**Kick-off: two-wheel drive robot chassis for schools**

Our customer publishes robotics courses and supplies school districts, which renew their orders by tender every year. They need a bare rolling chassis on which pupils fit their own controller, driver and cells. Plan for 20,000 a year.

**Use**
- Two driven wheels steer it by their difference in speed.
- Payload: 0.5 kg of boards and cells.
- Vinyl floors and short carpet, indoors, for a 45-minute lesson. At least 0.5 m/s at 6 V with full payload on carpet.
- It climbs a 1 in 5 ramp for ten seconds.
- It turns on the spot in a maze lane 320 mm wide.
- At least 15 mm of ground clearance at the drive axle.

**Limits**
- It stores in a tray space of 195 x 175 x 75 mm, without the pupils' boards.
- At most 300 g, unloaded.
- Supply: 3 to 6 V from the school's driver, 3 A in all.

**What it must fit**
- The course software assumes 65 mm wheels and a 48:1 reduction.
- Schools hold spare drives and wheels, and ours must interchange with them. The drive body is 18.8 mm thick and 23 mm high. Two M3 through holes lie 17.5 mm apart, 20.5 mm from the output axis. The shaft is 5.4 mm across with two flats 3.7 mm apart.
- A driver board on four M3 holes in a 37 mm square, and a rocker switch in a 19.4 x 13 mm opening.
- Room to add a speed sensor to each drive later.

**In the classroom**
- Pupils should see the drives and wiring from above.
- A technician changes a drive with hand tools and no soldering.
- The pattern of mounting holes may change from one school year to the next.

Processes and suppliers are open.

## Design

**What carpet and ramp ask of the wheels**

I size for the limits: 0.3 kg of chassis and 0.5 kg of payload weigh 7.85 N. On carpet I assume a rolling resistance of a tenth of the weight, 0.79 N. Each 65 mm wheel then needs 0.79 / 2 x 0.0325 = 0.013 N m. The 1 in 5 ramp adds 7.85 x 0.196 = 1.54 N, which brings each wheel to 0.038 N m for ten seconds.

At 0.5 m/s the wheel turns at 147 rpm, so behind 48:1 the motor must do 7,050 rpm under load. A bought size 130 brushed motor does 9,600 rpm at 6 V, which gives 200 rpm and 0.68 m/s without load. In this drive it is rated at 0.02 N m lasting and 0.078 N m peak at the wheel. Level carpet falls within the first figure and the ramp within the second. Stalled it draws 1.5 A, so two use exactly the 3 A allowed.

The worst that the motor alone does to the gears is with a wheel held by hand. A cold motor gives 7.1 mN m, and at 90% a stage the wheel sees 7.1 x 48 x 0.9⁴ = 224 mN m. I size the teeth for 225. A wheel forced backwards against the motor has friction to overcome too: 7.1 x 48 / 0.9⁴ = 519 mN m.

**Forty-eight to one in 18.8 mm**

A motor in line with the axle would need its own 27.5 mm beside each 18.8 mm gearbox. Two such drives take 93 of the 105 mm between the tyres and leave no middle for leads and sensors. I lay the motors along the chassis and turn the drive through a right angle. Bevel gears would need the pinion set exactly along its shaft. A crown gear runs with a plain spur pinion, which tolerates the scatter of a press fit.

With a 9:32 crown stage, two more stages would each need 3.67:1. A 10-tooth pinion at module 0.6 then wants a 37-tooth wheel, 23.4 mm across, and the body is only 20.4 mm high inside. So there are four stages: 9:32, 10:30, 16:24 and 10:30, exactly 48:1. The spur gears stack on two parallel axes 12 mm apart. The 24-tooth wheel is small enough to lie beside the motor pinion, which leaves height for wider teeth at the slow end.

The last mesh carries 225 / 9 = 25 N on teeth 4.2 mm wide. With a form factor of 0.35 that is 25 / (4.2 x 0.6 x 0.35) = 28 MPa, acceptable for a rare stall in nylon, which yields near 40 when moist. Forced backwards they see 65 MPa, so the second gear needs stronger teeth before release. Nylon and acetal alternate, so that no gear meshes with its own material. All gears are moulded, and greased at assembly.

The wheel overhangs. Its middle is 29.4 mm from the gearbox's middle, and the two wall bearings are 17.2 mm apart. A 3.9 N wheel load puts 3.9 x 38 / 17.2 = 8.6 N on the outer wall and 4.7 N on the inner. Between the two moulded shaft ends only a 2 mm pin carries the bending, because the first gear idles on it. At the output gear's foot that is 4.7 x 12 = 56 N mm, or 72 MPa. The pin turns, so this reverses; hardened steel stands some 150 MPa of that even at the edge of a press fit, and resists bending in a fall. Its upper end is a square that keys the output gear. The free inner shaft end takes a sensor disc later.

The housing is two ABS mouldings with 1.3 mm walls round the gears, parted through the motor's axis so that neither needs a slide. The fixed pin ends 0.2 mm under the lid's face, in a hole right through it. Even the whole 25 N on the 0.9 mm that bears there is 25 / (2 x 0.9) = 14 MPa, which ABS stands, as it yields near 40. The motor sits by its flats in a neck, and a stretched TPU strap holds it there.

**Hanging the drives from a flat sheet**

A moulded tray could carry the drives directly, but each new hole pattern would mean altering a tool. A flat deck cut by laser changes with a file. Clear PETG, 3 mm thick, shows what lies underneath. Acrylic would scratch less, but it is brittle: a fall may crack it at the sharp corners of the bracket slots, and its broken edges cut. With 5 N midway between the axle and the trailing caster wheel, the section through the wire hole and tie slots, about 72 mm wide, sees at most 160 / 108 = 1.5 MPa.

The standard bolt holes run sideways, so I hold each drive between two upright plates. Steel angles would need bending and plating. I cut T-shaped brackets from the deck's sheet instead. They hang in slots by their ears, and the M3 bolts clamp them on the deck and the gearbox. The gearbox's top bears on the deck's underside and takes the wheel load directly, and the inner bracket keeps it from tipping. The slots are 3.3 mm wide, so I order extruded sheet held to 3 ±0.15 mm. The outer slots are open to the side, so a drive slides in with its outer bracket already on it.

The deck is 97 mm wide between the wheels, 4 mm clear of each tyre, and 108 mm beyond them. It takes the switch, the driver board, sensors and spare screws.

**The third point on the floor**

A fixed slider is simplest. With the load centred 40 mm from the axle it carries 35%, or 2.75 N, and drags with about 0.83 N at a friction of 0.3. With 0.5 N of rolling resistance at the drive wheels that makes 1.3 N, and the motors push with only 2 x 0.02 / 0.0325 = 1.23 N for good. So it is a swivel caster, 114 mm from the axle with 14 mm of trail.

Plate and fork are pressed from 1 mm steel, zinc plated, with a race of eighteen 3 mm balls between them. The wheel's load line lies outside the 9 mm race radius, so the fork tries to tip and a shouldered rivet holds it. The 24 mm wheel is moulded in polypropylene and runs on a steel sleeve, which lets the axle nut be tightened without pinching it. Four brass standoffs, 12 mm long, set the deck level.

The drive wheels are ABS rims, whose tyre seats need slides in the mould, with hollow rubber tyres stretched over them.

**Leads, assembly and a change of drive**

Each motor has two leads and a 100 nF capacitor soldered to its tags before the gearbox is closed. The leads run inboard, are tied to the deck, and end in a keyed plug. It goes from below into a feed-through socket, and the school's driver plugs in from above. No lead crosses a moving joint.

The gearbox case is loaded from one side: fixed pin, inner shaft, crown gear, motor, then the other gears and the lid. The strap goes on last. The deck receives its sockets and inner brackets, then each drive from the side, its nuts, the plugs and ties, the caster, and finally the wheels.

To change a drive, the technician pulls off the wheel, cuts one tie, unplugs the leads, undoes two nuts and slides the drive out. A window in the deck lets a spanner reach the upper nut. A new tie is needed each time.

**Against the brief**

- Payload 0.5 kg: met for deck stress, 1.5 MPa, or about 5 at a hole's edge, where PETG yields near 50; how far the hollow tyres flatten is to be tested.
- Speed: met by calculation only without the fuses that are still to come. Even if a weak motor stalled at the rated peak, it would be 0.68 x (1 - 0.013 / 0.078) = 0.57 m/s. Fuses take some of the 6 V, and a loss of 0.6 V would bring this down to 0.68 x (5.4 / 6 - 0.013 / 0.078) = 0.5 m/s, so they must lose less, and the speed on carpet is to be tested with them.
- A 45-minute lesson: met on torque, 0.013 against 0.02 N m; heating to be tested.
- Ramp: met on torque at 6 V, 0.038 against 0.078 N m. Not shown at 3 V, where the peak halves to 0.039; the buyer must say at which voltage it has to climb. Grip is to be tested. With the load's centre 50 mm up, the drive wheels carry about 4.7 N, so friction must reach 2.3 / 4.7 = 0.5.
- Turning on the spot: met. The deck's tip, 141 mm from the axle, sweeps 282 mm of the lane's 320; the caster stays inside that.
- Ground clearance at the axle: met, 19 mm under the brackets against 15, unless the tyres flatten by over 4 mm under payload.
- Tray: met, 173.5 x 156.6 x 65 mm in 195 x 175 x 75.
- Mass: met, estimated at 239 g against 300.
- Supply: not shown with both motors stalled, at 3 A with no margin for scatter; the motor's order must make 1.5 A a maximum. A sudden reversal at speed draws 2 x (6 + 5.4) / 4 = 5.7 A for a moment, a miss unless the school's driver ramps it, which the buyer must confirm.
- Wheel size, ratio, drive and board interfaces: met as given, except that behind the bolts the strap's hooks and the capacitor stand out beyond the 18.8 mm and need room; whether other mounts have it is a question for the buyer. The drive's outer face has no locator, since one 2 mm proud would need a hole in any other mount and the bolts hold the drive without it. The brackets still have a hole for spares with a locator of their own.
- Speed sensor: met, with a free shaft end and a deck opening on each side.
- View from above and change of hole pattern: met.
- 20,000 a year: moulds and press tools suit it; the laser hours for the decks and 80,000 brackets have still to be worked out.
- Change of drive without soldering: met only with a spare that carries the keyed plug or has leads. For the leads of the schools' present spares, an adapter lead with that plug and a screw terminal comes with the kit. It does not serve bare tags; the buyer must say whether some spares have them.

Weak spots remain. There is no fuse: a motor bears 0.5 A for good and a stall for some seconds, and only the school's supply can limit it. A blocked wheel could thus burn a pupil, so safety in the classroom is missed until the chassis has a resettable fuse ahead of each motor's plug. Its place has to be worked out, and its rating found by stalls at 3 and 6 V and a run up the ramp. The deck stands only 0.04 mm proud of the gearbox on each side for the brackets to clamp on, which is finer than the 0.1 mm or so that a laser holds; it needs a larger allowance, to be found on the first sheets. PETG is tougher than acrylic but scratches sooner, and the bracket slots have sharp corners; slots and falls have to be tried in it. The wheels hold on by crush ribs, at an estimated 50 N, also to be tested.

The fuses and the second gear's stronger teeth are not in the model that follows yet, and they hold up its release. The adapter lead lies loose in the kit, so the model leaves it out too, and the packing list must name it.

design.py (build123d, millimetres) builds the pieces and their assembly, and ends with product, the parts list, where each made piece names the folder of its shop programs. Its other words: bodies: what moves as one, the first standing still; joins: how the copies of a body hold; joints: a tree, each at 0 in the pose drawn; flexible: thin and springy; couples: gears, screws, belts and cables; rolls: how it runs on the floor; cables: drawn only; order: each copy with the way it comes from, and how far; show: about six seconds of the product at work; along: threaded on before the wire is fixed; in_place: wound, tied or threaded where it sits; carries: the load of its use; yearly: how many are made in a year; spec: the ratings, loads, sizes and flows of such a product; drives: what moves each axis; tools: tool points with their payload. Part 1 of 2:

FILE: design.py
"""Two-wheel drive robot chassis: a PETG deck, two 48:1 gearmotors with 65 mm wheels, and a swivel caster."""
from math import acos, cos, degrees, pi, radians, sin, tan

from build123d import *


UP = (Align.CENTER, Align.CENTER, Align.MIN)
DOWN = (Align.CENTER, Align.CENTER, Align.MAX)
DRAFT = 0.75  # degrees, on moulded walls
LEAD_IN = 0.3  # chamfer on bores and shaft ends
PRESS = 0.02  # a steel pin's interference in plastic; a fine knurl, where it has one, stands 0.03 proud and is drawn plain
PLAY = 0.2  # running clearance in a moulded bore
M3, M3_HOLE, M3_NUT_AF, M3_NUT_H, M3_HEAD_D, M3_HEAD_H = 3, 3.2, 5.5, 2.4, 5.6, 2.4
PLATE_SCREW_L, DECK_SCREW_L, MOTOR_BOLT_L, AXLE_BOLT_L = 6, 8, 30, 25

# Tyre and rim: the axis is z, the face looks to +z, the middle of the tread is z = 0
TYRE_D = 65
TYRE_ARCS = [(42, 11), (6, 72), (12, 14)]  # radius and sweep of crown, shoulder and sidewall
TYRE_WALL, TYRE_INNER_SHOULDER = 2.6, (2.5, 104)  # hollow; inside, the shoulder's arc leads the full wall round the rim's flange to the bead
TREAD_COUNT, TREAD_DEPTH, TREAD_NOTCH, TREAD_FOOT_R = 24, 0.8, 2.4, 28.6
TREAD_RING_Z, TREAD_RING_W, TREAD_RING_DEPTH, TREAD_SLANT = 6.6, 1.4, 1, 30  # three grooves run round, with chevrons between them
BEAD_W, BEAD_GRIP, HUMP_W, HUMP_H = 2.4, 0.6, 1.4, 0.8  # the beads are stretched 3% and carry the torque
RIM_R, RIM_HALF, RIM_FLANGE, RIM_SEAT_R, FLANGE_RAKE = 23.6, 12.8, 1.8, 21.2, 0.2
FLANGE_EDGE_R = 0.5  # on the flange, and in the tyre's step for it
RIM_LIP_R, RIM_WELL_R, RIM_WAIST_R, RIM_MOUTH_R, RIM_MOUTH_STEP = 21.3, 20.2, 19.2, 19.7, 0.5
SPOKES, SPOKE_FACE, SPOKE_BACK, SPOKE_DRAFT = 5, 11.5, 9.3, 6
SPOKE_ROOT_W, SPOKE_TIP_W, SPOKE_VALLEY = 10.6, 5.8, 2.2  # width at the dish and at the well, and the radius between two
DISH_R, DISH_FLOOR_R, DISH_DEPTH, DISH_WALL, DISH_BLEND = 8.2, 7, 2, 1.8, 1.5
CAP_R, CAP_H, STUD_CIRCLE_R, STUD_D, STUD_H = 4.4, 1.6, 5.8, 1.7, 1.2
RIB_W, RIB_DEPTH = 1.4, 13  # behind each spoke
HUB_D, HUB_END, HUB_CORE_D, HUB_PLAY = 8.2, 19, 2.9, 0.05
CRUSH, CRUSH_RIB_R, CRUSH_RIB_PITCH = 0.05, 0.4, 2  # two ribs on each flat of the socket keep the wheel on with about 50 N

# Gearbox: the output axis is z and points to the wheel, the motor lies at +x, the housing parts at z = 0
BOX_NOSE, BOX_END, BOX_H, BOX_T, BOX_CORNER, BOX_WALL = 13, 29.5, 23, 18.8, 4.5, 1.3
BOX_INSIDE = BOX_T / 2 - BOX_WALL
NECK_END, NECK_D, NECK_FLATS = 41, 22.4, 17.3
HOOK_X, HOOK_POST, HOOK_LIP, HOOK_W, HOOK_T = 35, 1.3, 1.2, 5, 1
TAB_END, TAB_W, TAB_T, TAB_HOLE_X, TAB_HOLE_D = 17.6, 5, 2.6, 15.2, 2.8
MOUNT_X, MOUNT_PITCH, BOSS_D, BOSS_CORNER_R = 20.5, 17.5, 5.4, 3.6  # the TT gearmotor's M3 mounting holes
SCREW_X, SCREW_Y, SCREW_SEAT = 26, 8.4, 2.5  # housing screws
SCREW_D, SCREW_L, SCREW_PILOT, SCREW_HOLE, SCREW_HEAD_D, SCREW_HEAD_H = 1.7, 8, 1.3, 1.9, 3.2, 1.4
PEG_X, PEG_Y, PEG_D, PEG_H, PEG_BOSS_D = -9.9, 8.4, 1.5, 2, 3.8
PILOT_DEPTH, CORING_D = 6.5, 1.6
LOCATOR_D = 4.2  # some TT gearmotors have one; ours has none, but the brackets leave a hole for it
CASE_PANEL, LID_PANEL, LID_PANEL_AT, PANEL_DEPTH, PIP_D = (7.5, 12.5), (12, 5), (10.5, -7.5), 0.2, 1.2  # sunk panels in the two broad sides
SHAFT_D, SHAFT_FLATS, SHAFT_SHOULDER, SHAFT_END, SHAFT_BORE = 5.4, 3.7, 10.4, 18.4, 1.6  # the TT gearmotor's shaft
SHAFT_BORE_DEPTH = 6  # for a 2 mm wheel screw
SHAFT_DRAFT = 0.6  # on the round beside the flats, and in the wheel's socket
JOURNAL_BOSS_D, JOURNAL_BOSS_H, END_FLOAT = 8.2, 0.3, 0.2
PIN_D, PIN_CHAMFER, FIXED_PIN_L, FIXED_PIN_FOOT, SHAFT_PIN_L = 2, 0.2, 17.4, -8.2, 22
FIXED_KNURL_L, SHAFT_KNURL = 2, (-10, -6)  # at the fixed pin's foot, and on the shaft pin in the thick of the inner shaft
SQUARE_AF, SQUARE_D, SQUARE_L = 1.6, 1.9, 2.5  # the shaft pin's upper end keys the output gear, and passes freely through the first gear's bore
PIN_BOSS_D, GEAR_HUB_D = 4.6, 4.4

# Gear train, 9:32 x 10:30 x 16:24 x 10:30 = 48:1
MODULE, PRESSURE_ANGLE, BACKLASH, SHIFT = 0.6, 25, 0.1, 0.2  # the three spur stages
PINION_ADDENDUM, WHEEL_ADDENDUM, TIP_CLEARANCE = 0.7, 0.6, 0.15  # long teeth, which stay in mesh through the play of the bores
MOTOR_TEETH, CROWN_TEETH = 9, 32
PINION_TEETH, WHEEL_TEETH = 10, 30  # crown gear to first gear, and second gear to output gear
FIRST_PINION_TEETH, SECOND_TEETH = 16, 24  # the second wheel is small enough to lie beside the motor pinion, which leaves the height to wide teeth
CENTRES = MODULE * (PINION_TEETH + WHEEL_TEETH) / 2
RATIO = CROWN_TEETH / MOTOR_TEETH * SECOND_TEETH / FIRST_PINION_TEETH * (WHEEL_TEETH / PINION_TEETH) ** 2
CROWN_MODULE, CROWN_PRESSURE_ANGLE, MOTOR_PINION_SHIFT, MOTOR_PINION_TIP_R, MOTOR_PINION_ROOT_R = 0.5, 20, 0.4, 2.9, 1.72
MOTOR_PINION_Z, MOTOR_PINION_L, MOTOR_PINION_HUB_L = 3.25, 6, 4  # only the solid hub grips the shaft
CROWN_TIPS = [(8.15, -1.85), (8.65, -1.85), (9.15, -1.9)]  # radius and height of a crown tooth's tip
CROWN_FOOT, CROWN_BACK, CROWN_ROOT, CROWN_TOP = -5.9, -4.4, -MOTOR_PINION_TIP_R - TIP_CLEARANCE, 0.3
CROWN_LIFT, CROWN_PAD = 0.05, (1, 5)  # the crown gear sinks so far onto its boss, and onto a pad under the mesh that keeps it from tipping
GEAR_FLOAT = 0.1  # between two gears on one pin
FIRST_FOOT, FIRST_WHEEL, FIRST_TOP = -5.1, (-1.4, 0.1), 3.3
SECOND_WHEEL = (0.6, 2.9)
OUTPUT_WEB, OUTPUT_RIM_R = 2, 6.6
GEAR_TOP = BOX_INSIDE - JOURNAL_BOSS_H - END_FLOAT
COLLAR_D, COLLAR_T = 7.4, 1.2

# Motor, size 130: the front is z = 0, the shaft points to +z, the flats face y
MOTOR_D, MOTOR_FLATS, CAN_L, CAN_T, MOTOR_BOSS_D, MOTOR_BOSS_H = 20.1, 15.1, 19.5, 0.5, 6.1, 1.6
END_CAP_L, END_CAP_BEVEL, END_BOSS_D, END_BOSS_H, KEY_W, KEY_L = 5.5, 2.3, 10, 2.5, 2.2, 1
CAN_TAB_W, CAN_TAB_L, CAP_NOTCH_W, CAP_NOTCH_DEPTH = 2.4, 1.8, 3, 1  # two tabs of the can are bent into the end cap
MOTOR_REAR = CAN_L + END_CAP_L + END_BOSS_H
MOTOR_SHAFT_D, MOTOR_SHAFT_FRONT, MOTOR_SHAFT_REAR = 2, 9, 28.5  # the fine knurl under the pinion's hub is drawn plain
BUSH_D, BUSH_L, BUSH_Z, ROTOR_FLOAT = 4, 2, (-0.9, -26.8), 0.1
MAGNET_BORE, MAGNET_L, MAGNET_ARC, STACK_Z = 13.8, 13, 90, -9
POLES, ARMATURE_D, STACK_L, POLE_W, POLE_SHOE, POLE_GAP, ARMATURE_HUB_D = 3, 13, 8, 2, 0.9, 1.8, 4.4
COIL_R, COIL_BUILD, COMMUTATOR_D, COMMUTATOR_L = (2.5, 5), 1.7, 4, 5
BRUSH_Z, BRUSH_T, TAG_REACH, TAG_W, TAG_T, TAG_EYE_X = -22, 0.2, 8.4, 2.2, 0.3, 7.4
VOLTS, MOTOR_RPM, STALL_AMPS = 6, 9600, 1.5
LASTING_TORQUE, PEAK_TORQUE = 0.02, 0.078  # the gearmotor's ratings at the wheel, in N m
JAM_TORQUE = 0.225  # the most that a blocked wheel gets from a cold motor, 7.1 mN m at 90% a stage; the teeth are sized for it
CAPACITOR_RISE = 4  # its legs bridge the strap

# Motor strap: a cup over the end cap, and a leg to each hook
STRAP_T, STRAP_W, STRAP_HEAD_W, STRAP_START, STRAP_EYE_L, STRAP_HOLE = 0.8, 9, 11.4, 31.8, 3.8, 3
STRAP_CUP_R, STRAP_CUP_X, STRAP_FLARE_X, STRAP_CUP_W = 10.7, 51.7, 53.2, 17.5
STRAP_STRETCH = 0.4  # the strap is so much too short at the hooks and again at the cup, and pulls the motor onto its seat
STRAP_END = BOX_END + MOTOR_REAR - STRAP_STRETCH
STRAP_SHOULDER = BOX_END + CAN_L + END_CAP_L + 0.1  # from here the cup steps down round the end cap's boss
HOOK_UNDERSIDE = NECK_FLATS / 2 + STRAP_T + 0.3

# Deck: x runs from the drive axle to the caster
AXLE_Z = TYRE_D / 2
DECK_Z, DECK_T = AXLE_Z + BOX_H / 2, 3
SHEET_SCATTER = 0.15  # extruded PETG, ordered to within 5% of its thickness
DECK_TOP = DECK_Z + DECK_T
DECK_TAIL, DECK_TAIL_CORNER, DECK_SHOULDER, DECK_TIP = -21, -14.5, 53, 141
DECK_WAIST, DECK_W, DECK_TIP_R, DECK_CORNER_R = 97, 108, 64, 42
GEARBOX_Y = 36
CUT_PLAY, SLOT_PLAY = 0.2, 2 * SHEET_SCATTER  # along a slot and across it
DECK_PINCH = 0.04  # the deck stands so much proud of the gearbox on each side, and the bolts clamp the brackets on it
BRACKET_X, BRACKET_W, BRACKET_DROP, BRACKET_EAR, BRACKET_HEAD_H = 18.5, 23, 25, 3, 3
BRACKET_CORNER = 7  # cut off below the locator's hole
BRACKET_HOLE = 3.6  # wide, so that the gearbox is set hard against the deck before the bolts are tightened
NUT_WINDOW = (14, 6.5)  # a spanner goes down through it to each upper nut
BOARD_SCREWS = [(-14, -12), (88, 26)]  # two spare screws for the user's boards
# Openings for the user's boards, sensors and wires
ENCODER_Y, ENCODER_SLOT, ENCODER_WINDOW = 19, (14, 4), (7, 15)
SWITCH_X, SWITCH_OPENING = 36, (13, 19.4)
WIRE_HOLE_X, WIRE_HOLE_D, DRIVER_PITCH = 67, 20, 37  # the 43 mm board begins 2 beyond the switch's rim
PAYLOAD_X = 40
TIE_SLOT_X, TIE_SLOT_Y, TIE_SLOT_PITCH, TIE_SLOTS, TIE_SLOT = 80, 43, 10, 3, (4, 8)
SENSOR_ARC_INSET, SENSOR_ANGLES = 6, (-33, -22, -11, 11, 22, 33)
SPARE_HOLES = [(62, 43), (66, 30), (102, 30)]

# Motor leads: from each motor's tags through a tie to a plug, which goes from below into a socket in the deck
SOCKET_X, SOCKET_Y, SOCKET_L, SOCKET_W, SOCKET_BELOW, SOCKET_BAY = 6, 5.5, 10.4, 6, 10.5, 5
SOCKET_PITCH, SOCKET_PIN, SOCKET_FLANGE, SOCKET_BARB, SOCKET_ARM, SOCKET_SLIT = 2.5, 0.64, 1, 0.7, 0.6, 0.8
PLUG_SECTION, PLUG_H, PLUG_GRIP, PLUG_KEY = (5.7, 4.1), 7.5, (7.3, 5.7, 1), 0.8  # a two-pole XH housing
CONTACT_W, CONTACT_L, CONTACT_DEPTH = 1.6, 6.5, 4
LEAD_D, LEAD_BEND = 1.2, 4.5
TIE_X, TIE_Y, TIE_HOLE_PITCH, TIE_W, TIE_T, TIE_HEAD = 22, 9.5, 6.5, 2.5, 1, (4.7, 5, 3.6)

# Caster: the swivel axis is z, the wheel trails at +x
SWIVEL_X, SWIVEL_POSE, TRAIL = 114, -24, 14
STANDOFF_L, STANDOFF_AF, STANDOFF_RING_R, STANDOFF_AHEAD = 12, 4.7, 16, 27
STANDOFFS = [(-STANDOFF_AHEAD, 0), (0, -STANDOFF_RING_R), (0, STANDOFF_RING_R), (STANDOFF_RING_R, 0)]  # one ahead of the swivel, two abreast, one behind
STEEL_T, PLATE_R, PLATE_AHEAD, PLATE_CORNER, PLATE_HOLE, PLATE_SPARE_Y = 1, 19.5, 31, 3, 3.4, 13
PLATE_DISH, DISH_SLOPE, DISH_RIM_R, PLATE_EYE_X, PLATE_EYE_D = 1.8, 55, 0.8, -20.5, 5
BALLS, BALL_D, RACE_R, GROOVE_R, RIDGE_R, PLATE_WRAP, FORK_WRAP = 18, 3, 9, 1.55, 1.6, 33, 47  # a wrap is how far a groove holds the ball on each side
FORK_R, FORK_W, FORK_EDGE_R, FORK_WAIST_R, FORK_SKIRT = 13.5, 20, 2, 2, 4  # skirt and legs stand upright, so that one punch draws them
LEG_TIP_R, LEG_FRONT_ANGLE, LEG_BACK_ANGLE, LEG_ROOT_R = 4.2, 48, 11, 12
RIVET_D, RIVET_SHOULDER_D, RIVET_HEAD, RIVET_SET_HEAD, SWIVEL_PLAY = 4, 5.5, (8.5, 1.4), (6, 0.8), 0.3
CASTER_D, CASTER_W, CASTER_CROWN, CASTER_EDGE_R, CASTER_TREAD, CASTER_STEP = 24, 12, 0.4, 3, 3.4, 0.7
CASTER_WEB, CASTER_HUB_D, CASTER_RIBS, CASTER_FLOAT = 2.4, 8.4, 6, 0.3
SLEEVE_D, SLEEVE_L = 4.5, FORK_W - 2 * STEEL_T
PLATE_Z = DECK_Z - STANDOFF_L
DISH_Z = PLATE_Z - STEEL_T - PLATE_DISH
BALL_Z = DISH_Z + (GROOVE_R + RIDGE_R) * (1 - cos(radians(PLATE_WRAP))) - BALL_D / 2
FORK_Z = BALL_Z - BALL_D / 2 + (GROOVE_R + RIDGE_R) * (1 - cos(radians(FORK_WRAP)))
LEG_DROP = FORK_Z - CASTER_D / 2
RIVET_GRIP = DISH_Z - FORK_Z + STEEL_T + SWIVEL_PLAY


def polar(radius, angle):
    return Vector(radius * cos(radians(angle)), radius * sin(radians(angle)))


def both(x, y):
    """A place and its twin across the centre line."""
    return [(x, y), (x, -y)]


def track(start, heading, moves, left=0):
    """A smooth line of straights (a length) and arcs (radius, turn to the left), or its parallel so far to the left."""
    at = Vector(start) + polar(left, heading + 90)
    with BuildLine() as path:
        for move in moves:
            if isinstance(move, tuple):
                radius, turn = move
                at = JernArc(at, polar(1, heading), radius - left if turn > 0 else radius + left, turn) @ 1
                heading += turn
            else:
                at = PolarLine(at, move, heading) @ 1
    return Wire(path.edges())


def band(one, other):
    """The face between two lines that run side by side."""
    with BuildSketch() as face:
        with BuildLine():
            add([one, other])
            Line(one @ 0, other @ 0)
            Line(one @ 1, other @ 1)
        make_face()
    return face.sketch


def turned(points):
    """A body of revolution about z through (radius, z) points."""
    with BuildPart() as body:
        with BuildSketch(Plane.XZ):
            Polygon(*points, align=None)
        revolve(axis=Axis.Z)
    return body.part


def bore(d, bottom, top):
    """The room of a bore with a lead-in at both ends."""
    r = d / 2
    return turned([(0, bottom), (r + LEAD_IN, bottom), (r, bottom + LEAD_IN), (r, top - LEAD_IN), (r + LEAD_IN, top), (0, top)])


def drafted_post(d, foot, tip):
    """A round boss or core pin, d across at its tip and wider at its foot."""
    return turned([(0, foot), (d / 2 + abs(tip - foot) * tan(radians(DRAFT)), foot), (d / 2, tip), (0, tip)])


def two_flats(d, flats):
    with BuildSketch() as section:
        Circle(d / 2)
        Rectangle(d, flats, mode=Mode.INTERSECT)
    return section.sketch


# ---------------------------------------------------------------- deck and brackets


def deck_outline():
    tip_centre = DECK_TIP - DECK_TIP_R
    side_end = tip_centre + (DECK_TIP_R**2 - (DECK_W / 2) ** 2) ** 0.5
    slot_w = DECK_T + SLOT_PLAY
    slot_y = (BOX_T + slot_w) / 2 + DECK_PINCH
    with BuildSketch() as deck:
        with BuildLine():
            side = [(DECK_TAIL_CORNER, DECK_WAIST / 2), (DECK_SHOULDER, DECK_WAIST / 2), (DECK_SHOULDER, DECK_W / 2), (side_end, DECK_W / 2)]
            Polyline(*side)
            Polyline(*[(x, -y) for x, y in side])
            ThreePointArc((side_end, DECK_W / 2), (DECK_TIP, 0), (side_end, -DECK_W / 2))
            ThreePointArc((DECK_TAIL_CORNER, DECK_WAIST / 2), (DECK_TAIL, 0), (DECK_TAIL_CORNER, -DECK_WAIST / 2))
        make_face()
        fillet(deck.vertices().group_by(Axis.X)[-1], DECK_CORNER_R)
        fillet(deck.vertices().filter_by_position(Axis.X, DECK_TAIL, DECK_SHOULDER), 2)
        with Locations(*both(BRACKET_X, GEARBOX_Y + slot_y), *both(BRACKET_X, GEARBOX_Y - slot_y)):  # the outer two are open, and take their brackets from the side
            Rectangle(BRACKET_W + CUT_PLAY, slot_w, mode=Mode.SUBTRACT)
        with Locations(*both(MOUNT_X, GEARBOX_Y - DECK_T - (BOX_T + NUT_WINDOW[1]) / 2)):
            Rectangle(*NUT_WINDOW, mode=Mode.SUBTRACT)
        with Locations(*both(0, ENCODER_Y)):
            RectangleRounded(*ENCODER_SLOT, 1, mode=Mode.SUBTRACT)
            RectangleRounded(*ENCODER_WINDOW, 1, mode=Mode.SUBTRACT)
        with Locations(*both(SOCKET_X, SOCKET_Y)):
            Rectangle(SOCKET_L + CUT_PLAY, SOCKET_W + CUT_PLAY, mode=Mode.SUBTRACT)
        with Locations((SWITCH_X, 0)):  # takes a 21 x 15 rocker switch
            RectangleRounded(*SWITCH_OPENING, 0.4, mode=Mode.SUBTRACT)
        with Locations((WIRE_HOLE_X, 0)):
            Circle(WIRE_HOLE_D / 2, mode=Mode.SUBTRACT)
            with GridLocations(DRIVER_PITCH, DRIVER_PITCH, 2, 2):  # takes an L298N driver board
                Circle(M3_HOLE / 2, mode=Mode.SUBTRACT)
        with Locations((TIE_SLOT_X, 0)), GridLocations(TIE_SLOT_PITCH, 2 * TIE_SLOT_Y, TIE_SLOTS, 2):
            RectangleRounded(*TIE_SLOT, 1, mode=Mode.SUBTRACT)
        holes = [(SWIVEL_X + x, y) for x, y in STANDOFFS]
        holes += [place for hole in BOARD_SCREWS + SPARE_HOLES for place in both(*hole)]
        holes += [place for hand in (-1, 1) for place in both(TIE_X, TIE_Y + hand * TIE_HOLE_PITCH / 2)]
        holes += [polar(DECK_TIP_R - SENSOR_ARC_INSET, angle) + (tip_centre, 0) for angle in SENSOR_ANGLES]
        with Locations(*holes):
            Circle(M3_HOLE / 2, mode=Mode.SUBTRACT)
    return deck.sketch


def make_deck():
    with BuildPart() as deck:
        extrude(deck_outline(), DECK_T, dir=(0, 0, 1))
    return deck.part


def make_motor_bracket():
    """A T that hangs in the deck by its ears; y = 0 is the deck's top."""
    length = BRACKET_DROP + DECK_T
    with BuildPart() as bracket:
        with BuildSketch() as outline:
            Rectangle(BRACKET_W, length, align=(Align.CENTER, Align.MAX))
            chamfer(outline.vertices().group_by(Axis.Y)[0].sort_by(Axis.X)[0], BRACKET_CORNER)
            fillet(outline.vertices().filter_by_position(Axis.Y, -length - 1, -length / 2), 2)
            Rectangle(BRACKET_W + 2 * BRACKET_EAR, BRACKET_HEAD_H, align=(Align.CENTER, Align.MIN))
            fillet(outline.vertices().group_by(Axis.Y)[-1], 1.5)
            with Locations((MOUNT_X - BRACKET_X, AXLE_Z - DECK_TOP)), GridLocations(0, MOUNT_PITCH, 1, 2):
                Circle(BRACKET_HOLE / 2, mode=Mode.SUBTRACT)
            with Locations((CENTRES - BRACKET_X, AXLE_Z - DECK_TOP)):  # clears the locator of a spare drive, and leaves it the bolts' play upward
                SlotOverall(LOCATOR_D + BRACKET_HOLE - M3 + CUT_PLAY, LOCATOR_D + CUT_PLAY, rotation=90, mode=Mode.SUBTRACT)
        extrude(amount=DECK_T)
    return bracket.part


# ---------------------------------------------------------------- gearbox


def drafted_block(start, end):
    """Gives the draft to the two ends of something that lies along x."""
    with BuildPart() as block:
        with BuildSketch():
            Rectangle(end - start, 2 * BOX_H, align=(Align.MIN, Align.CENTER))
        extrude(amount=BOX_T, taper=DRAFT)
    return block.part.moved(Pos(start, 0, 0))


def half_barrel(d, flats, start, end):
    """The upper half of a flat-sided barrel along x."""
    with BuildPart() as barrel:
        extrude(Plane.YZ.offset(start - 1) * two_flats(d, flats), end - start + 2)
        add(drafted_block(start, end), mode=Mode.INTERSECT)
    return barrel.part


def gear_room():
    """The hollow of a housing half, clear of its corner bosses."""
    half_w, rear = BOX_H / 2 - BOX_WALL, BOX_END - BOX_WALL
    boss_x, boss_y = MOUNT_X - BOSS_D / 2, SCREW_Y - BOSS_D / 2
    peg_x, peg_y = PEG_X + PEG_BOSS_D / 2, PEG_Y - PEG_BOSS_D / 2
    side = [(BOX_WALL - BOX_NOSE, peg_y), (peg_x, peg_y), (peg_x, half_w), (boss_x, half_w), (boss_x, boss_y), (rear, boss_y)]
    radii = [0.6, PEG_BOSS_D / 2, 0.6, 0.6, BOSS_CORNER_R, 0.6]
    with BuildPart() as room:
        with BuildSketch():
            with BuildLine():
                FilletPolyline(*[(x, -y) for x, y in side], *side[::-1], radius=radii + radii[::-1], close=True)
            make_face()
        extrude(amount=BOX_INSIDE)
        draft(room.faces().filter_by(Plane.XY, reverse=True), Plane.XY, DRAFT)
        fillet(room.edges().group_by(Axis.Z)[-1], 0.35)
    return room.part


def hook_window():
    """The opening through which the mould forms the underside of the hook's lip."""
    with BuildPart() as window:
        with BuildSketch(), Locations((HOOK_X - HOOK_LIP / 2, 0)):
            Rectangle(HOOK_LIP + 0.25, HOOK_W + 0.5)
        extrude(amount=HOOK_UNDERSIDE, taper=DRAFT)
    return window.part


def housing_half():
    """What case and lid share; it opens towards -z."""
    hook_top = HOOK_UNDERSIDE + HOOK_T
    with BuildPart() as half:
        with BuildSketch() as outline:
            with Locations(((BOX_END - BOX_NOSE) / 2, 0)):
                Rectangle(BOX_END + BOX_NOSE, BOX_H)
            fillet(outline.vertices().group_by(Axis.X)[0], BOX_CORNER)
        extrude(amount=BOX_T / 2, taper=DRAFT)
        fillet(half.edges().group_by(Axis.Z)[-1], 0.6)
        add(half_barrel(NECK_D, NECK_FLATS, BOX_END - 1, NECK_END))
        with BuildSketch(Plane.XY.offset(NECK_FLATS / 2)), Locations((HOOK_X + (HOOK_POST - HOOK_LIP) / 2, 0)):
            Rectangle(HOOK_POST + HOOK_LIP, HOOK_W)
        extrude(amount=hook_top - NECK_FLATS / 2, taper=DRAFT)
        fillet(half.edges().group_by(Axis.Z)[-1].sort_by(Axis.X)[-1], HOOK_T)  # the strap rides up this
        add(hook_window(), mode=Mode.SUBTRACT)
        add(gear_room(), mode=Mode.SUBTRACT)
        add(half_barrel(MOTOR_D + PLAY, MOTOR_FLATS + PLAY, BOX_END - 0.1, NECK_END + 1), mode=Mode.SUBTRACT)
        with Locations(Plane.YZ.offset(BOX_END)):  # centres the motor by its boss
            Cylinder(MOTOR_BOSS_D / 2 + 0.05, 4 * BOX_WALL, mode=Mode.SUBTRACT)
        add(drafted_post(JOURNAL_BOSS_D, BOX_INSIDE, BOX_INSIDE - JOURNAL_BOSS_H))
        add(bore(SHAFT_D + PLAY, BOX_INSIDE - JOURNAL_BOSS_H, BOX_T / 2), mode=Mode.SUBTRACT)
        with Locations(*both(MOUNT_X, MOUNT_PITCH / 2)):
            add(drafted_post(M3_HOLE - 0.1, 0, BOX_T / 2), mode=Mode.SUBTRACT)
    return half.part


def make_gearbox_case():
    """The inboard half, with the nose tab, the pegs, the seat of the fixed pin and the pad under the crown gear's mesh."""
    boss_tip = CROWN_LIFT - CROWN_FOOT
    with BuildPart() as case:
        add(housing_half())
        with BuildSketch():
            with Locations((-(TAB_END + BOX_NOSE - 0.5) / 2, 0)):
                RectangleRounded(TAB_END - BOX_NOSE + 0.5, TAB_W, 0.4)
        extrude(amount=TAB_T, taper=DRAFT)
        with Locations((-TAB_HOLE_X, 0)):
            add(drafted_post(TAB_HOLE_D, 0, TAB_T), mode=Mode.SUBTRACT)
        with Locations(*both(PEG_X, PEG_Y)):
            add(turned([(0, 0), (PEG_D / 2, 0), (PEG_D / 2, LEAD_IN - PEG_H), (PEG_D / 2 - LEAD_IN, -PEG_H), (0, -PEG_H)]))
        with Locations((CENTRES, 0)):
            add(drafted_post(PIN_BOSS_D, BOX_INSIDE, boss_tip))
            seat = (PIN_D - PRESS) / 2
            add(turned([(0, boss_tip), (seat + LEAD_IN, boss_tip), (seat, boss_tip + LEAD_IN), (seat, -FIXED_PIN_FOOT), (0, -FIXED_PIN_FOOT)]), mode=Mode.SUBTRACT)
        with BuildSketch(Plane.XY.offset(BOX_INSIDE)), Locations((CENTRES + CROWN_TIPS[1][0], 0)):
            RectangleRounded(*CROWN_PAD, 0.4)
        extrude(amount=CROWN_LIFT - CROWN_BACK - BOX_INSIDE, taper=DRAFT)
        with BuildSketch(Plane.XY.offset(BOX_T / 2)), Locations((MOUNT_X, 0)):
            RectangleRounded(*CASE_PANEL, 1)
            Circle(PIP_D / 2, mode=Mode.SUBTRACT)
        extrude(amount=-PANEL_DEPTH, mode=Mode.SUBTRACT)
        with Locations(*both(SCREW_X, SCREW_Y)):
            r = SCREW_PILOT / 2
            add(turned([(0, 0), (r + LEAD_IN, 0), (r, LEAD_IN), (r - 0.06, PILOT_DEPTH), (0, PILOT_DEPTH)]), mode=Mode.SUBTRACT)
            add(drafted_post(CORING_D, BOX_T / 2, PILOT_DEPTH), mode=Mode.SUBTRACT)
        with Locations(*both(PEG_X, PEG_Y)):
            add(drafted_post(CORING_D, BOX_T / 2, BOX_WALL), mode=Mode.SUBTRACT)
    return case.part


def make_gearbox_lid():
    """The half on the wheel's side, with the screw seats and the boss round the fixed pin's end."""
    boss_tip = BOX_INSIDE - JOURNAL_BOSS_H
    with BuildPart() as lid:
        add(housing_half())
        with Locations((CENTRES, 0)):
            add(drafted_post(PIN_BOSS_D, BOX_INSIDE, boss_tip))
            seat = PIN_D / 2 + 0.05
            add(turned([(0, boss_tip), (seat + LEAD_IN, boss_tip), (seat, boss_tip + LEAD_IN), (seat, BOX_T / 2), (0, BOX_T / 2)]), mode=Mode.SUBTRACT)
        with BuildSketch(Plane.XY.offset(BOX_T / 2)), Locations(LID_PANEL_AT):
            RectangleRounded(*LID_PANEL, 0.5)
        extrude(amount=-PANEL_DEPTH, mode=Mode.SUBTRACT)
        with Locations(*both(PEG_X, PEG_Y)):
            r = PEG_D / 2 + 0.03
            add(turned([(0, 0), (r + 0.2, 0), (r, 0.2), (r, PEG_H), (r - 0.1, BOX_INSIDE), (0, BOX_INSIDE)]), mode=Mode.SUBTRACT)
        with Locations(*both(SCREW_X, SCREW_Y)):
            add(drafted_post(SCREW_HOLE, 0, SCREW_SEAT), mode=Mode.SUBTRACT)
            add(drafted_post(SCREW_HEAD_D + 0.3, BOX_T / 2, SCREW_SEAT), mode=Mode.SUBTRACT)
    return lid.part


def tooth_angle(teeth, shift, roll, angle):
    """Half the angle that an involute tooth fills where its pressure angle is roll, in radians, without backlash."""
    alpha = radians(angle)
    return (pi / 2 + 2 * shift * tan(alpha)) / teeth + tan(alpha) - alpha - tan(roll) + roll


def gear_outline(teeth, shift, gap_on_x=False, tip=None, root=None, module=MODULE, angle=PRESSURE_ANGLE):
    """Involute flanks, radial below the base circle, with a full round at the root; a pinion has a shift above 0."""
    pitch, step = module * teeth / 2, 360 / teeth
    base = pitch * cos(radians(angle))
    addendum, mate = (PINION_ADDENDUM, WHEEL_ADDENDUM) if shift > 0 else (WHEEL_ADDENDUM, PINION_ADDENDUM)
    tip, root = tip or pitch + addendum, root or pitch - mate - TIP_CLEARANCE

    def roll(radius):
        return acos(min(base / radius, 1))

    def half(radius):
        return degrees(tooth_angle(teeth, shift, roll(radius), angle) - BACKLASH / 4 / pitch)

    foot = root
    for _ in range(8):  # where the root's round runs into the flank
        gap = radians(step / 2 - half(foot))
        foot = root * cos(roll(foot) + gap) / (cos(roll(foot)) - sin(gap))
    start = max(base, foot)
    with BuildLine() as tooth:
        for side in (-1, 1):
            ThreePointArc(*[polar(r, side * half(r)) for r in (start, (start + tip) / 2, tip)])
            if start > foot:
                Line(polar(foot, side * half(foot)), polar(start, side * half(foot)))
        Line(polar(tip, -half(tip)), polar(tip, half(tip)))
        ThreePointArc(polar(foot, half(foot)), polar(root, step / 2), polar(foot, step - half(foot)))
    return Face(Wire([edge.rotate(Axis.Z, (k + gap_on_x / 2) * step) for k in range(teeth) for edge in tooth.edges()]))


def gear_disc(teeth, shift, bottom, top, **form):
    with BuildPart() as disc:
        extrude(Plane.XY.offset(bottom) * gear_outline(teeth, shift, **form), top - bottom, dir=(0, 0, 1))
    return disc.part


def make_motor_pinion():
    """The hub is pressed over the shaft's knurl; the shaft's plain end passes on under the teeth."""
    with BuildPart() as pinion:
        add(gear_disc(MOTOR_TEETH, MOTOR_PINION_SHIFT, MOTOR_PINION_HUB_L, MOTOR_PINION_L,
                      tip=MOTOR_PINION_TIP_R, root=MOTOR_PINION_ROOT_R, module=CROWN_MODULE, angle=CROWN_PRESSURE_ANGLE))
        add(drafted_post(2 * MOTOR_PINION_TIP_R, MOTOR_PINION_HUB_L, 0))
        tight, free = (MOTOR_SHAFT_D - PRESS) / 2, (MOTOR_SHAFT_D + PRESS) / 2
        add(turned([(0, 0), (tight + LEAD_IN, 0), (tight, LEAD_IN), (tight, MOTOR_PINION_HUB_L), (free, MOTOR_PINION_HUB_L), (free, MOTOR_PINION_L), (0, MOTOR_PINION_L)]),
            mode=Mode.SUBTRACT)
    return pinion.part


def crown_tooth_section(radius, tip):
    """At each radius a crown tooth is the rack that rolls with the motor pinion there."""
    rolling = radius * MOTOR_TEETH / CROWN_TEETH
    roll = acos(CROWN_MODULE * MOTOR_TEETH / 2 * cos(radians(CROWN_PRESSURE_ANGLE)) / rolling)
    half = pi * radius / CROWN_TEETH - rolling * tooth_angle(MOTOR_TEETH, MOTOR_PINION_SHIFT, roll, CROWN_PRESSURE_ANGLE) - BACKLASH / 4
    side = [(half - (z + rolling) * tan(roll), z) for z in (CROWN_ROOT, tip)]
    with BuildSketch(Plane.YZ.offset(radius)) as section:
        Polygon(*side, *[(-y, z) for y, z in side[::-1]], align=None)
    return section.sketch


def make_crown_gear():
    with BuildPart() as tooth:
        loft([crown_tooth_section(*tip) for tip in CROWN_TIPS], ruled=True)
    with BuildPart() as gear:
        add(drafted_post(2 * (CROWN_TIPS[-1][0] + 0.1), CROWN_BACK, CROWN_ROOT))
        with PolarLocations(0, CROWN_TEETH, start_angle=180 / CROWN_TEETH):
            add(tooth.part)
        add(drafted_post(GEAR_HUB_D, CROWN_BACK, CROWN_FOOT))
        add(gear_disc(PINION_TEETH, SHIFT, CROWN_ROOT, CROWN_TOP, gap_on_x=True))
        add(bore(PIN_D + PLAY, CROWN_FOOT, CROWN_TOP), mode=Mode.SUBTRACT)
    return gear.part


def make_first_gear():
    """Idles on the output shaft's pin."""
    with BuildPart() as gear:
        add(gear_disc(WHEEL_TEETH, -SHIFT, *FIRST_WHEEL))
        add(gear_disc(FIRST_PINION_TEETH, SHIFT, FIRST_WHEEL[1], FIRST_TOP))
        add(drafted_post(GEAR_HUB_D, FIRST_WHEEL[0], FIRST_FOOT))
        add(bore(PIN_D + PLAY, FIRST_FOOT, FIRST_TOP), mode=Mode.SUBTRACT)
    return gear.part


def make_second_gear():
    """Idles on the fixed pin, over the crown gear."""
    foot = CROWN_TOP + GEAR_FLOAT
    with BuildPart() as gear:
        add(gear_disc(SECOND_TEETH, -SHIFT, *SECOND_WHEEL, gap_on_x=True))
        add(gear_disc(PINION_TEETH, SHIFT, SECOND_WHEEL[1], GEAR_TOP, gap_on_x=True))
        add(drafted_post(GEAR_HUB_D, SECOND_WHEEL[0], foot))
        add(bore(PIN_D + PLAY, foot, GEAR_TOP), mode=Mode.SUBTRACT)
    return gear.part


def shaft_end():
    """The journal, the two flats and the blind screw hole of one end of the output shaft."""
    r = SHAFT_D / 2
    tip = r - (SHAFT_END - LEAD_IN - SHAFT_SHOULDER) * tan(radians(SHAFT_DRAFT))
    with BuildPart() as end:
        add(turned([(0, GEAR_TOP), (r, GEAR_TOP), (r, SHAFT_SHOULDER), (tip, SHAFT_END - LEAD_IN), (tip - LEAD_IN, SHAFT_END), (0, SHAFT_END)]))
        flat = SHAFT_FLATS / 2
        with BuildSketch(Plane.YZ):
            Polygon((flat, SHAFT_SHOULDER), (SHAFT_D, SHAFT_SHOULDER), (SHAFT_D, SHAFT_END), (flat - LEAD_IN, SHAFT_END), (flat, SHAFT_END - LEAD_IN), align=None)
            mirror(about=Plane.YZ)
        extrude(amount=SHAFT_D, both=True, mode=Mode.SUBTRACT)
        add(drafted_post(SHAFT_BORE, SHAFT_END, SHAFT_END - SHAFT_BORE_DEPTH), mode=Mode.SUBTRACT)
    return end.part


def shaft_pin_seat(mouth, square):
    """A round press seat, which may end in a square; the pin's flat end stops on its closed floor."""
    r, floor = (PIN_D - PRESS) / 2, SHAFT_PIN_L / 2
    step = floor - SQUARE_L + PIN_CHAMFER
    end = [(r, step), (SQUARE_AF / 2, step + PIN_CHAMFER), (0, step + PIN_CHAMFER)] if square else [(r, floor), (0, floor)]
    with BuildPart() as seat:
        add(turned([(0, mouth), (r + LEAD_IN, mouth), (r, mouth + LEAD_IN), *end]))
        if square:
            with BuildSketch(Plane.XY.offset(step)):
                Circle((SQUARE_D + PRESS) / 2)
                Rectangle(SQUARE_AF + PRESS, SQUARE_AF + PRESS, mode=Mode.INTERSECT)
            extrude(amount=floor - step)
    return seat.part


def make_output_gear():
    """The wheel is cored out from below, between hub and rim."""
    foot, web = FIRST_TOP + GEAR_FLOAT, GEAR_TOP - OUTPUT_WEB
    with BuildPart() as gear:
        add(gear_disc(WHEEL_TEETH, -SHIFT, foot, GEAR_TOP))
        with BuildSketch(Plane.XZ) as coring:
            Polygon((SHAFT_D / 2, foot), (OUTPUT_RIM_R, foot), (OUTPUT_RIM_R - 0.1, web), (SHAFT_D / 2 + 0.1, web), align=None)
            fillet(coring.vertices().group_by(Axis.Y)[-1], 0.6)
        revolve(axis=Axis.Z, mode=Mode.SUBTRACT)
        add(shaft_end())
        add(shaft_pin_seat(foot, square=True), mode=Mode.SUBTRACT)
    return gear.part


def make_inner_shaft():
    """The free end of the output shaft, which can take an encoder disc."""
    foot = GEAR_FLOAT - FIRST_FOOT
    with BuildPart() as shaft:
        add(drafted_post(COLLAR_D, GEAR_TOP - COLLAR_T, GEAR_TOP))
        add(drafted_post(SHAFT_D, GEAR_TOP - COLLAR_T, foot))
        add(shaft_end())
        add(shaft_pin_seat(foot, square=False), mode=Mode.SUBTRACT)
    return shaft.part


def fixed_pin_profile():
    r, c = PIN_D / 2, PIN_CHAMFER
    return [(0, 0), (r - c, 0), (r, c), (r, FIXED_PIN_L - c), (r - c, FIXED_PIN_L), (0, FIXED_PIN_L)]


def make_fixed_pin():
    """Stands in the case by its knurled foot, and the lid steadies its top."""
    with BuildPart() as pin:
        add(turned(fixed_pin_profile()))
    return pin.part


def shaft_pin_profile():
    """(radius, z) before the square is formed; z = 0 is the middle."""
    r, c, end, corner = PIN_D / 2, PIN_CHAMFER, SHAFT_PIN_L / 2, SQUARE_D / 2
    return [(0, -end), (r - c, -end), (r, c - end), (r, end - SQUARE_L - c), (corner, end - SQUARE_L), (corner, end - c), (SQUARE_AF / 2, end), (0, end)]


def make_shaft_pin():
    """Hardened, as it carries the overhung wheel from wall to wall."""
    with BuildPart() as pin:
        add(turned(shaft_pin_profile()))
        with BuildSketch(Plane.XY.offset(SHAFT_PIN_L / 2 - SQUARE_L)):
            Circle(PIN_D)
            Rectangle(SQUARE_AF, SQUARE_AF, mode=Mode.SUBTRACT)
        extrude(amount=SQUARE_L, mode=Mode.SUBTRACT)
    return pin.part


def strap_form(grow):
    """What the strap wraps (grow = 0), or its outside; the axis is x."""
    rear, flat, boss = STRAP_END + grow, NECK_FLATS / 2 + grow, END_BOSS_D / 2 + 0.2
    lean = grow * tan(radians(22.5))
    start, shoulder = STRAP_START - 2 + grow, STRAP_SHOULDER + grow
    bevel_r = STRAP_CUP_R - (STRAP_SHOULDER - STRAP_CUP_X) + lean
    with BuildPart() as form:
        with BuildSketch():
            Polygon((start, 0), (rear, 0), (rear, boss + grow), (shoulder, boss + grow + 0.1), (shoulder, bevel_r),
                    (STRAP_CUP_X + lean, STRAP_CUP_R + grow), (start, STRAP_CUP_R + grow), align=None)
        revolve(axis=Axis.X)
        side = [(start, flat + 0.1), (NECK_END, flat), (rear, MOTOR_FLATS / 2 + grow - 0.1)]
        with BuildSketch(Plane.XZ):
            Polygon(*[(x, -z) for x, z in side], *side[::-1], align=None)
        extrude(amount=BOX_H, both=True, mode=Mode.INTERSECT)
    return form.part


def strap_plan():
    """The strap's outline as it lies on the neck, with the eye for the hook."""
    head_end, rear = HOOK_X + STRAP_EYE_L + STRAP_STRETCH, STRAP_END + 2
    side = [(STRAP_START, STRAP_HEAD_W / 2), (head_end, STRAP_HEAD_W / 2), (NECK_END, STRAP_W / 2), (STRAP_FLARE_X - 1, STRAP_W / 2)]
    side += [(STRAP_FLARE_X, STRAP_W / 2 + 1), (STRAP_FLARE_X + 0.5, STRAP_CUP_W / 2), (rear, STRAP_CUP_W / 2)]
    with BuildSketch() as plan:
        Polygon(*[(x, -y) for x, y in side], *side[::-1], align=None)
        fillet(plan.vertices().filter_by_position(Axis.X, STRAP_START - 1, NECK_END + 1), 1.5)
        with Locations((HOOK_X + STRAP_STRETCH, 0)):
            Rectangle(STRAP_EYE_L, HOOK_W + 0.4, align=(Align.MIN, Align.CENTER), mode=Mode.SUBTRACT)
    return plan.sketch


def make_motor_strap():
    with BuildPart() as strap:
        add(strap_form(STRAP_T))
        add(strap_form(0), mode=Mode.SUBTRACT)
        extrude(strap_plan(), BOX_T, both=True, mode=Mode.INTERSECT)
        with Locations(Plane.YZ.offset(STRAP_END)):
            Cylinder(STRAP_HOLE / 2, 4 * STRAP_T, mode=Mode.SUBTRACT)
    return strap.part


# ---------------------------------------------------------------- the bought motor


def can_section(inset=0):
    return two_flats(MOTOR_D - 2 * inset, MOTOR_FLATS - 2 * inset)


def cap_key():
    with BuildPart() as key:
        with Locations((0, (MOTOR_FLATS - CAN_T) / 2, -CAN_L)):
            Box(KEY_W, CAN_T, KEY_L, align=UP)
    return key.part


def make_motor_can():
    with BuildPart() as can:
        extrude(can_section(), -CAN_L)
        fillet(can.edges().group_by(Axis.Z)[-1], 0.9)
        Cylinder(MOTOR_BOSS_D / 2, MOTOR_BOSS_H, align=UP)
        extrude(Plane.XY.offset(-CAN_T) * can_section(CAN_T), -CAN_L, mode=Mode.SUBTRACT)
        with Locations((0, 0, BUSH_Z[0])):
            Cylinder(BUSH_D / 2, BUSH_L, align=UP, mode=Mode.SUBTRACT)
        Cylinder(MOTOR_SHAFT_D / 2 + 0.3, MOTOR_BOSS_H, align=UP, mode=Mode.SUBTRACT)
        add(cap_key(), mode=Mode.SUBTRACT)
        outer, tab_end = MOTOR_D / 2 - 0.1, MOTOR_D / 2 - CAP_NOTCH_DEPTH
        with BuildSketch(Plane.XZ):
            Polygon((outer - CAN_T, -CAN_L), (tab_end, -CAN_L - CAN_TAB_L), (tab_end + CAN_T, -CAN_L - CAN_TAB_L), (outer, -CAN_L), align=None)
            mirror(about=Plane.YZ)
        extrude(amount=CAN_TAB_W / 2, both=True)
    return can.part


def make_motor_brush():
    """A leaf brush and its solder tag; z = 0 is its middle."""
    with BuildPart() as brush:
        with BuildSketch(Plane.XZ.offset(MOTOR_FLATS / 2)) as tag:
            with Locations((COMMUTATOR_D / 2, 0)):
                Rectangle(TAG_REACH - COMMUTATOR_D / 2, TAG_W, align=(Align.MIN, Align.CENTER))
            chamfer(tag.vertices().group_by(Axis.X)[-1], 0.5)
            with Locations((TAG_EYE_X, 0)):
                Circle(0.45, mode=Mode.SUBTRACT)
        extrude(amount=-TAG_T)
        with Locations((COMMUTATOR_D / 2, -MOTOR_FLATS / 2, 0)):
            Box(BRUSH_T, MOTOR_FLATS / 2 + 1, TAG_W, align=(Align.MIN, Align.MIN, Align.CENTER))
    return brush.part


BRUSH_PLACES = [Pos(0, 0, BRUSH_Z) * Rot(0, turn, 0) for turn in (0, 180)]


def make_motor_end_cap():
    back, r = -CAN_L - END_CAP_L, MOTOR_D / 2
    with BuildPart() as cap:
        add(turned([(0, -CAN_L), (r, -CAN_L), (r, back + END_CAP_BEVEL), (r - END_CAP_BEVEL, back), (END_BOSS_D / 2, back), (END_BOSS_D / 2, -MOTOR_REAR), (0, -MOTOR_REAR)]))
        fillet(cap.edges().group_by(Axis.Z)[0], 0.4)
        Box(2 * MOTOR_D, MOTOR_FLATS, 2 * MOTOR_REAR, mode=Mode.INTERSECT)
        with GridLocations(MOTOR_D, 0, 2, 1):
            Box(2 * CAP_NOTCH_DEPTH, CAP_NOTCH_W, 2 * MOTOR_REAR, mode=Mode.SUBTRACT)
        extrude(Plane.XY.offset(-CAN_L) * can_section(CAN_T), 1.5)
        add(cap_key())
        extrude(Plane.XY.offset(back + 1.2) * can_section(2), END_CAP_L + 1, mode=Mode.SUBTRACT)
        with Locations((0, 0, BUSH_Z[1])):
            Cylinder(BUSH_D / 2, END_CAP_L, align=UP, mode=Mode.SUBTRACT)
        Cylinder(MOTOR_SHAFT_D / 2 + 0.3, MOTOR_REAR, align=DOWN, mode=Mode.SUBTRACT)
        with Locations((0, MOTOR_FLATS / 2, -CAN_L - 0.5)):  # the groove behind the key
            Box(KEY_W, 0.8, END_CAP_L, align=DOWN, mode=Mode.SUBTRACT)
        with Locations(*BRUSH_PLACES):
            add(make_motor_brush(), mode=Mode.SUBTRACT)
    return cap.part


def make_motor_bush():
    with BuildPart() as bush:
        Cylinder(BUSH_D / 2, BUSH_L, align=UP)
        Hole(MOTOR_SHAFT_D / 2 + 0.02)
    return bush.part


def make_motor_magnet():
    with BuildPart() as magnet:
        with BuildSketch(Plane.XZ.rotated((0, 0, -MAGNET_ARC / 2))), Locations((MAGNET_BORE / 2, STACK_Z)):
            Rectangle((MOTOR_D - MAGNET_BORE) / 2 - CAN_T, MAGNET_L, align=(Align.MIN, Align.CENTER))
        revolve(axis=Axis.Z, revolution_arc=MAGNET_ARC)
    return magnet.part

def make_motor_rotor():
    """The shaft with its three-pole stack and two thrust collars."""
    with BuildPart() as rotor:
        with Locations((0, 0, -MOTOR_SHAFT_REAR)):
            Cylinder(MOTOR_SHAFT_D / 2, MOTOR_SHAFT_REAR + MOTOR_SHAFT_FRONT, align=UP)
        chamfer(rotor.edges().filter_by(GeomType.CIRCLE), 0.25)
        with BuildSketch(Plane.XY.offset(STACK_Z)):
            Circle(ARMATURE_D / 2)
            Circle(ARMATURE_D / 2 - POLE_SHOE, mode=Mode.SUBTRACT)
            with PolarLocations(ARMATURE_D / 2, POLES, start_angle=180 / POLES):
                Rectangle(4 * POLE_SHOE, POLE_GAP, mode=Mode.SUBTRACT)
            with PolarLocations(0, POLES):
                Rectangle((ARMATURE_D - POLE_SHOE) / 2, POLE_W, align=(Align.MIN, Align.CENTER))
            Circle(ARMATURE_HUB_D / 2)
        extrude(amount=STACK_L / 2, both=True)
        with Locations((0, 0, BUSH_Z[0] - ROTOR_FLOAT)):
            Cylinder(BUSH_D / 2 - 0.3, 1, align=DOWN)
        with Locations((0, 0, BUSH_Z[1] + BUSH_L + ROTOR_FLOAT)):
            Cylinder(BUSH_D / 2 - 0.3, 1, align=UP)
    return rotor.part


def make_motor_coil():
    with BuildPart() as coil:
        with BuildSketch(Plane.YZ.offset(COIL_R[0])), Locations((0, STACK_Z)):
            RectangleRounded(POLE_W + 2 * COIL_BUILD - 0.6, STACK_L + 2 * COIL_BUILD, COIL_BUILD)
            Rectangle(POLE_W, STACK_L, mode=Mode.SUBTRACT)
        extrude(amount=COIL_R[1] - COIL_R[0])
    return coil.part


def make_motor_commutator():
    with BuildPart() as commutator:
        with Locations((0, 0, BRUSH_Z - TAG_W / 2 - 0.4)):
            Cylinder(COMMUTATOR_D / 2 - 0.01, COMMUTATOR_L, align=UP)
            with PolarLocations(COMMUTATOR_D / 2, POLES):
                Box(0.8, 0.3, COMMUTATOR_L, align=UP, mode=Mode.SUBTRACT)
            Cylinder(MOTOR_SHAFT_D / 2, COMMUTATOR_L, align=UP, mode=Mode.SUBTRACT)
    return commutator.part


def make_capacitor():
    """100 nF, soldered with the leads into the eyes of the tags; the strap's head slides through between its legs, whose ends are z = 0."""
    reach, rise, wire = TAG_EYE_X, CAPACITOR_RISE, 0.5
    with BuildPart() as capacitor:
        with BuildLine(Plane.XZ) as legs:
            FilletPolyline((-reach, 0), (-reach, rise), (reach, rise), (reach, 0), radius=1)
        with BuildSketch(), Locations((-reach, 0)):
            Circle(wire / 2)
        sweep(path=legs.line)
        with Locations((-reach, 0), (reach, 0)):  # solder
            Cone(1, wire / 2, 0.8, align=UP)
        with Locations((0, 0, rise)):
            Cylinder(2.2, 2)
        fillet(capacitor.edges().filter_by(GeomType.CIRCLE).filter_by(lambda edge: edge.radius > 2), 0.6)
    return capacitor.part


def plug_section(play=0):
    """Two cut corners are the key."""
    with BuildSketch() as section:
        Rectangle(*[size + play for size in PLUG_SECTION])
        chamfer(section.vertices().group_by(Axis.Y)[-1], PLUG_KEY)
    return section.sketch


def make_lead_socket():
    """A two-pole feed-through with a keyed bay at each end, which snaps into the deck by two sprung arms; z = 0 is the deck's top."""
    end, catch, root = SOCKET_L / 2, -DECK_T - SLOT_PLAY, 1 - SOCKET_BELOW
    inner, outer = end - SOCKET_ARM - SOCKET_SLIT, end - SOCKET_ARM
    with BuildPart() as socket:
        with BuildSketch(Plane.XZ):
            Polygon(
                (0, 0), (0, -SOCKET_BELOW), (end - LEAD_IN, -SOCKET_BELOW), (end, root), (end + SOCKET_BARB, catch), (outer, catch), (outer, root),
                (inner, root), (inner, catch + SOCKET_SLIT), (end, catch + SOCKET_SLIT), (end, 0), align=None)
            mirror(about=Plane.YZ)
        extrude(amount=SOCKET_W / 2, both=True)
        Box(SOCKET_L + 2 * SOCKET_FLANGE, SOCKET_W + 2 * SOCKET_FLANGE, SOCKET_FLANGE, align=UP)
        for mouth, inward in ((SOCKET_FLANGE, -1), (-SOCKET_BELOW, 1)):
            extrude(Plane.XY.offset(mouth) * plug_section(PLAY), SOCKET_BAY, dir=(0, 0, inward), mode=Mode.SUBTRACT)
            extrude(Plane.XY.offset(mouth) * plug_section(PLAY + 2 * LEAD_IN), inward * (LEAD_IN + 0.1), taper=45, mode=Mode.SUBTRACT)
        with GridLocations(SOCKET_PITCH, 0, 2, 1):
            Box(SOCKET_PIN, SOCKET_PIN, 2 * SOCKET_BELOW, mode=Mode.SUBTRACT)
    return socket.part


def make_socket_pin():
    with BuildPart() as contact:
        with Locations((0, 0, (SOCKET_FLANGE - SOCKET_BELOW) / 2)):
            Box(SOCKET_PIN, SOCKET_PIN, SOCKET_FLANGE + SOCKET_BELOW - 2)
        chamfer(contact.edges().filter_by(Axis.Z, reverse=True), 0.15)
    return contact.part


def make_lead_plug():
    """z = 0 is its nose."""
    with BuildPart() as plug:
        extrude(plug_section(), -PLUG_H)
        chamfer(plug.edges().group_by(Axis.Z)[-1], LEAD_IN)
        with Locations((0, 0, -PLUG_H)):
            Box(*PLUG_GRIP, align=UP)
        with GridLocations(SOCKET_PITCH, 0, 2, 1):
            Box(SOCKET_PIN + PLAY, SOCKET_PIN + PLAY, PLUG_H, align=DOWN, mode=Mode.SUBTRACT)
            with Locations((0, 0, -PLUG_H)):
                Box(CONTACT_W, CONTACT_W, CONTACT_L, align=UP, mode=Mode.SUBTRACT)
    return plug.part


def make_plug_contact():
    """Crimped on its lead's core and insulation, then latched in the plug; z = 0 is the plug's nose."""
    with BuildPart() as contact:
        with Locations((0, 0, CONTACT_L - PLUG_H)):
            Box(CONTACT_W, CONTACT_W, CONTACT_L, align=DOWN)
            Box(SOCKET_PIN - PRESS, SOCKET_PIN - PRESS, CONTACT_DEPTH, align=DOWN, mode=Mode.SUBTRACT)
    return contact.part


def make_cable_tie():
    """Drawn shut through two holes of the deck and round a pair of leads; z = 0 is the deck's top."""
    width, height = TIE_HOLE_PITCH - 1.7 * TIE_T, DECK_T + LEAD_D
    with BuildPart() as tie:
        with BuildSketch(Plane.YZ), Locations((0, -height / 2)):
            RectangleRounded(width + 2 * TIE_T, height + 2 * TIE_T, TIE_T + 0.3)
            RectangleRounded(width, height, 0.3, mode=Mode.SUBTRACT)
        extrude(amount=TIE_W / 2, both=True)
        with BuildSketch(Plane.XY.offset(-height)), Locations((0, (width + TIE_T) / 2)):
            RectangleRounded(*TIE_HEAD[:2], 1)
        extrude(amount=-TIE_HEAD[2])
        with Locations((0, (width + TIE_T) / 2, -height - TIE_T)):  # the slot, and in it the tail, cut flush
            Box(TIE_W + 0.6, 2 * TIE_T, TIE_HEAD[2], align=DOWN, mode=Mode.SUBTRACT)
            Box(TIE_W, TIE_T, TIE_HEAD[2] - TIE_T, align=DOWN)
    return tie.part


# ---------------------------------------------------------------- drive wheel


def tyre_line(depth):
    """The tyre's section from the middle of the tread to the rim, so deep under its surface."""
    return track((TYRE_D / 2, 0), 90, TYRE_ARCS, depth)


def tyre_hollow():
    crown, sweep = TYRE_ARCS[0]
    inside = track((TYRE_D / 2 - TYRE_WALL, 0), 90, [(crown - TYRE_WALL, sweep), TYRE_INNER_SHOULDER])
    bead = RIM_HALF - RIM_FLANGE - BEAD_W
    with BuildSketch() as hollow:
        with BuildLine():
            add(inside)
            Polyline(inside @ 1, (RIM_R + FLANGE_EDGE_R, bead), (0, bead), (0, 0), inside @ 0)
        make_face()
        mirror(about=Plane.XZ)
    return hollow.sketch


def make_tyre():
    outside, seat, flange = tyre_line(0), RIM_SEAT_R - BEAD_GRIP, RIM_HALF - RIM_FLANGE
    with BuildSketch() as section:
        with BuildLine():
            add(outside)
            Polyline(outside @ 1, ((outside @ 1).X, flange + FLANGE_RAKE), (seat, flange), (seat, 0), outside @ 0)
        make_face()
        fillet(section.vertices().sort_by_distance((RIM_R, flange, 0))[0], FLANGE_EDGE_R)
        for z in (0, TREAD_RING_Z):
            crown = TYRE_ARCS[0][0]
            with Locations((TYRE_D / 2 - crown + (crown**2 - z**2) ** 0.5, z)):
                Rectangle(2 * TREAD_RING_DEPTH, TREAD_RING_W, mode=Mode.SUBTRACT)
        mirror(about=Plane.XZ)
        add(tyre_hollow(), mode=Mode.SUBTRACT)
    with BuildPart() as grooves:
        with Locations((TREAD_FOOT_R, 0, TREAD_RING_Z)):
            Box(RIM_HALF, TREAD_NOTCH, RIM_HALF, align=(Align.MIN, Align.CENTER, Align.MIN))
        with BuildSketch(Plane.YZ.rotated((0, 0, 180 / TREAD_COUNT)).offset(TREAD_FOOT_R)):
            lean, w = (TREAD_RING_Z / 2 - 0.2) * tan(radians(TREAD_SLANT)), TREAD_NOTCH / 2
            Polygon((-lean - w, 0.2), (-lean + w, 0.2), (lean + w, TREAD_RING_Z - 0.2), (lean - w, TREAD_RING_Z - 0.2), align=None)
        extrude(amount=RIM_HALF)
        revolve(Plane.XZ.rotated((0, 0, -90)) * band(tyre_line(TREAD_DEPTH), tyre_line(-1)), Axis.Z, 180, mode=Mode.INTERSECT)
        mirror(about=Plane.XY)
    with BuildPart() as tyre:
        revolve(Plane.XZ * section.sketch, Axis.Z)
        with PolarLocations(0, TREAD_COUNT, start_angle=90 / TREAD_COUNT):
            add(grooves.part, mode=Mode.SUBTRACT)
    return tyre.part


def spoke_star():
    """Five tapered spokes, one of them along +y."""
    taper = (SPOKE_ROOT_W - SPOKE_TIP_W) / 2 / (RIM_WELL_R - DISH_FLOOR_R)
    end, half_step = RIM_WELL_R + 0.7, 180 / SPOKES
    end_half = SPOKE_TIP_W / 2 - 0.7 * taper
    valley = (SPOKE_ROOT_W / 2 + DISH_FLOOR_R * taper) / (sin(radians(half_step)) + taper * cos(radians(half_step)))
    corners = []
    for k in range(SPOKES):
        angle = 90 + k * 2 * half_step
        corners += [polar(end, angle) + polar(end_half, angle - 90), polar(end, angle) + polar(end_half, angle + 90), polar(valley, angle + half_step)]
    with BuildSketch(Plane.XY.offset(SPOKE_BACK)) as star:
        Polygon(*corners, align=None)
        fillet(star.vertices().sort_by_distance((0, 0, 0))[:SPOKES], SPOKE_VALLEY)
    return star.sketch
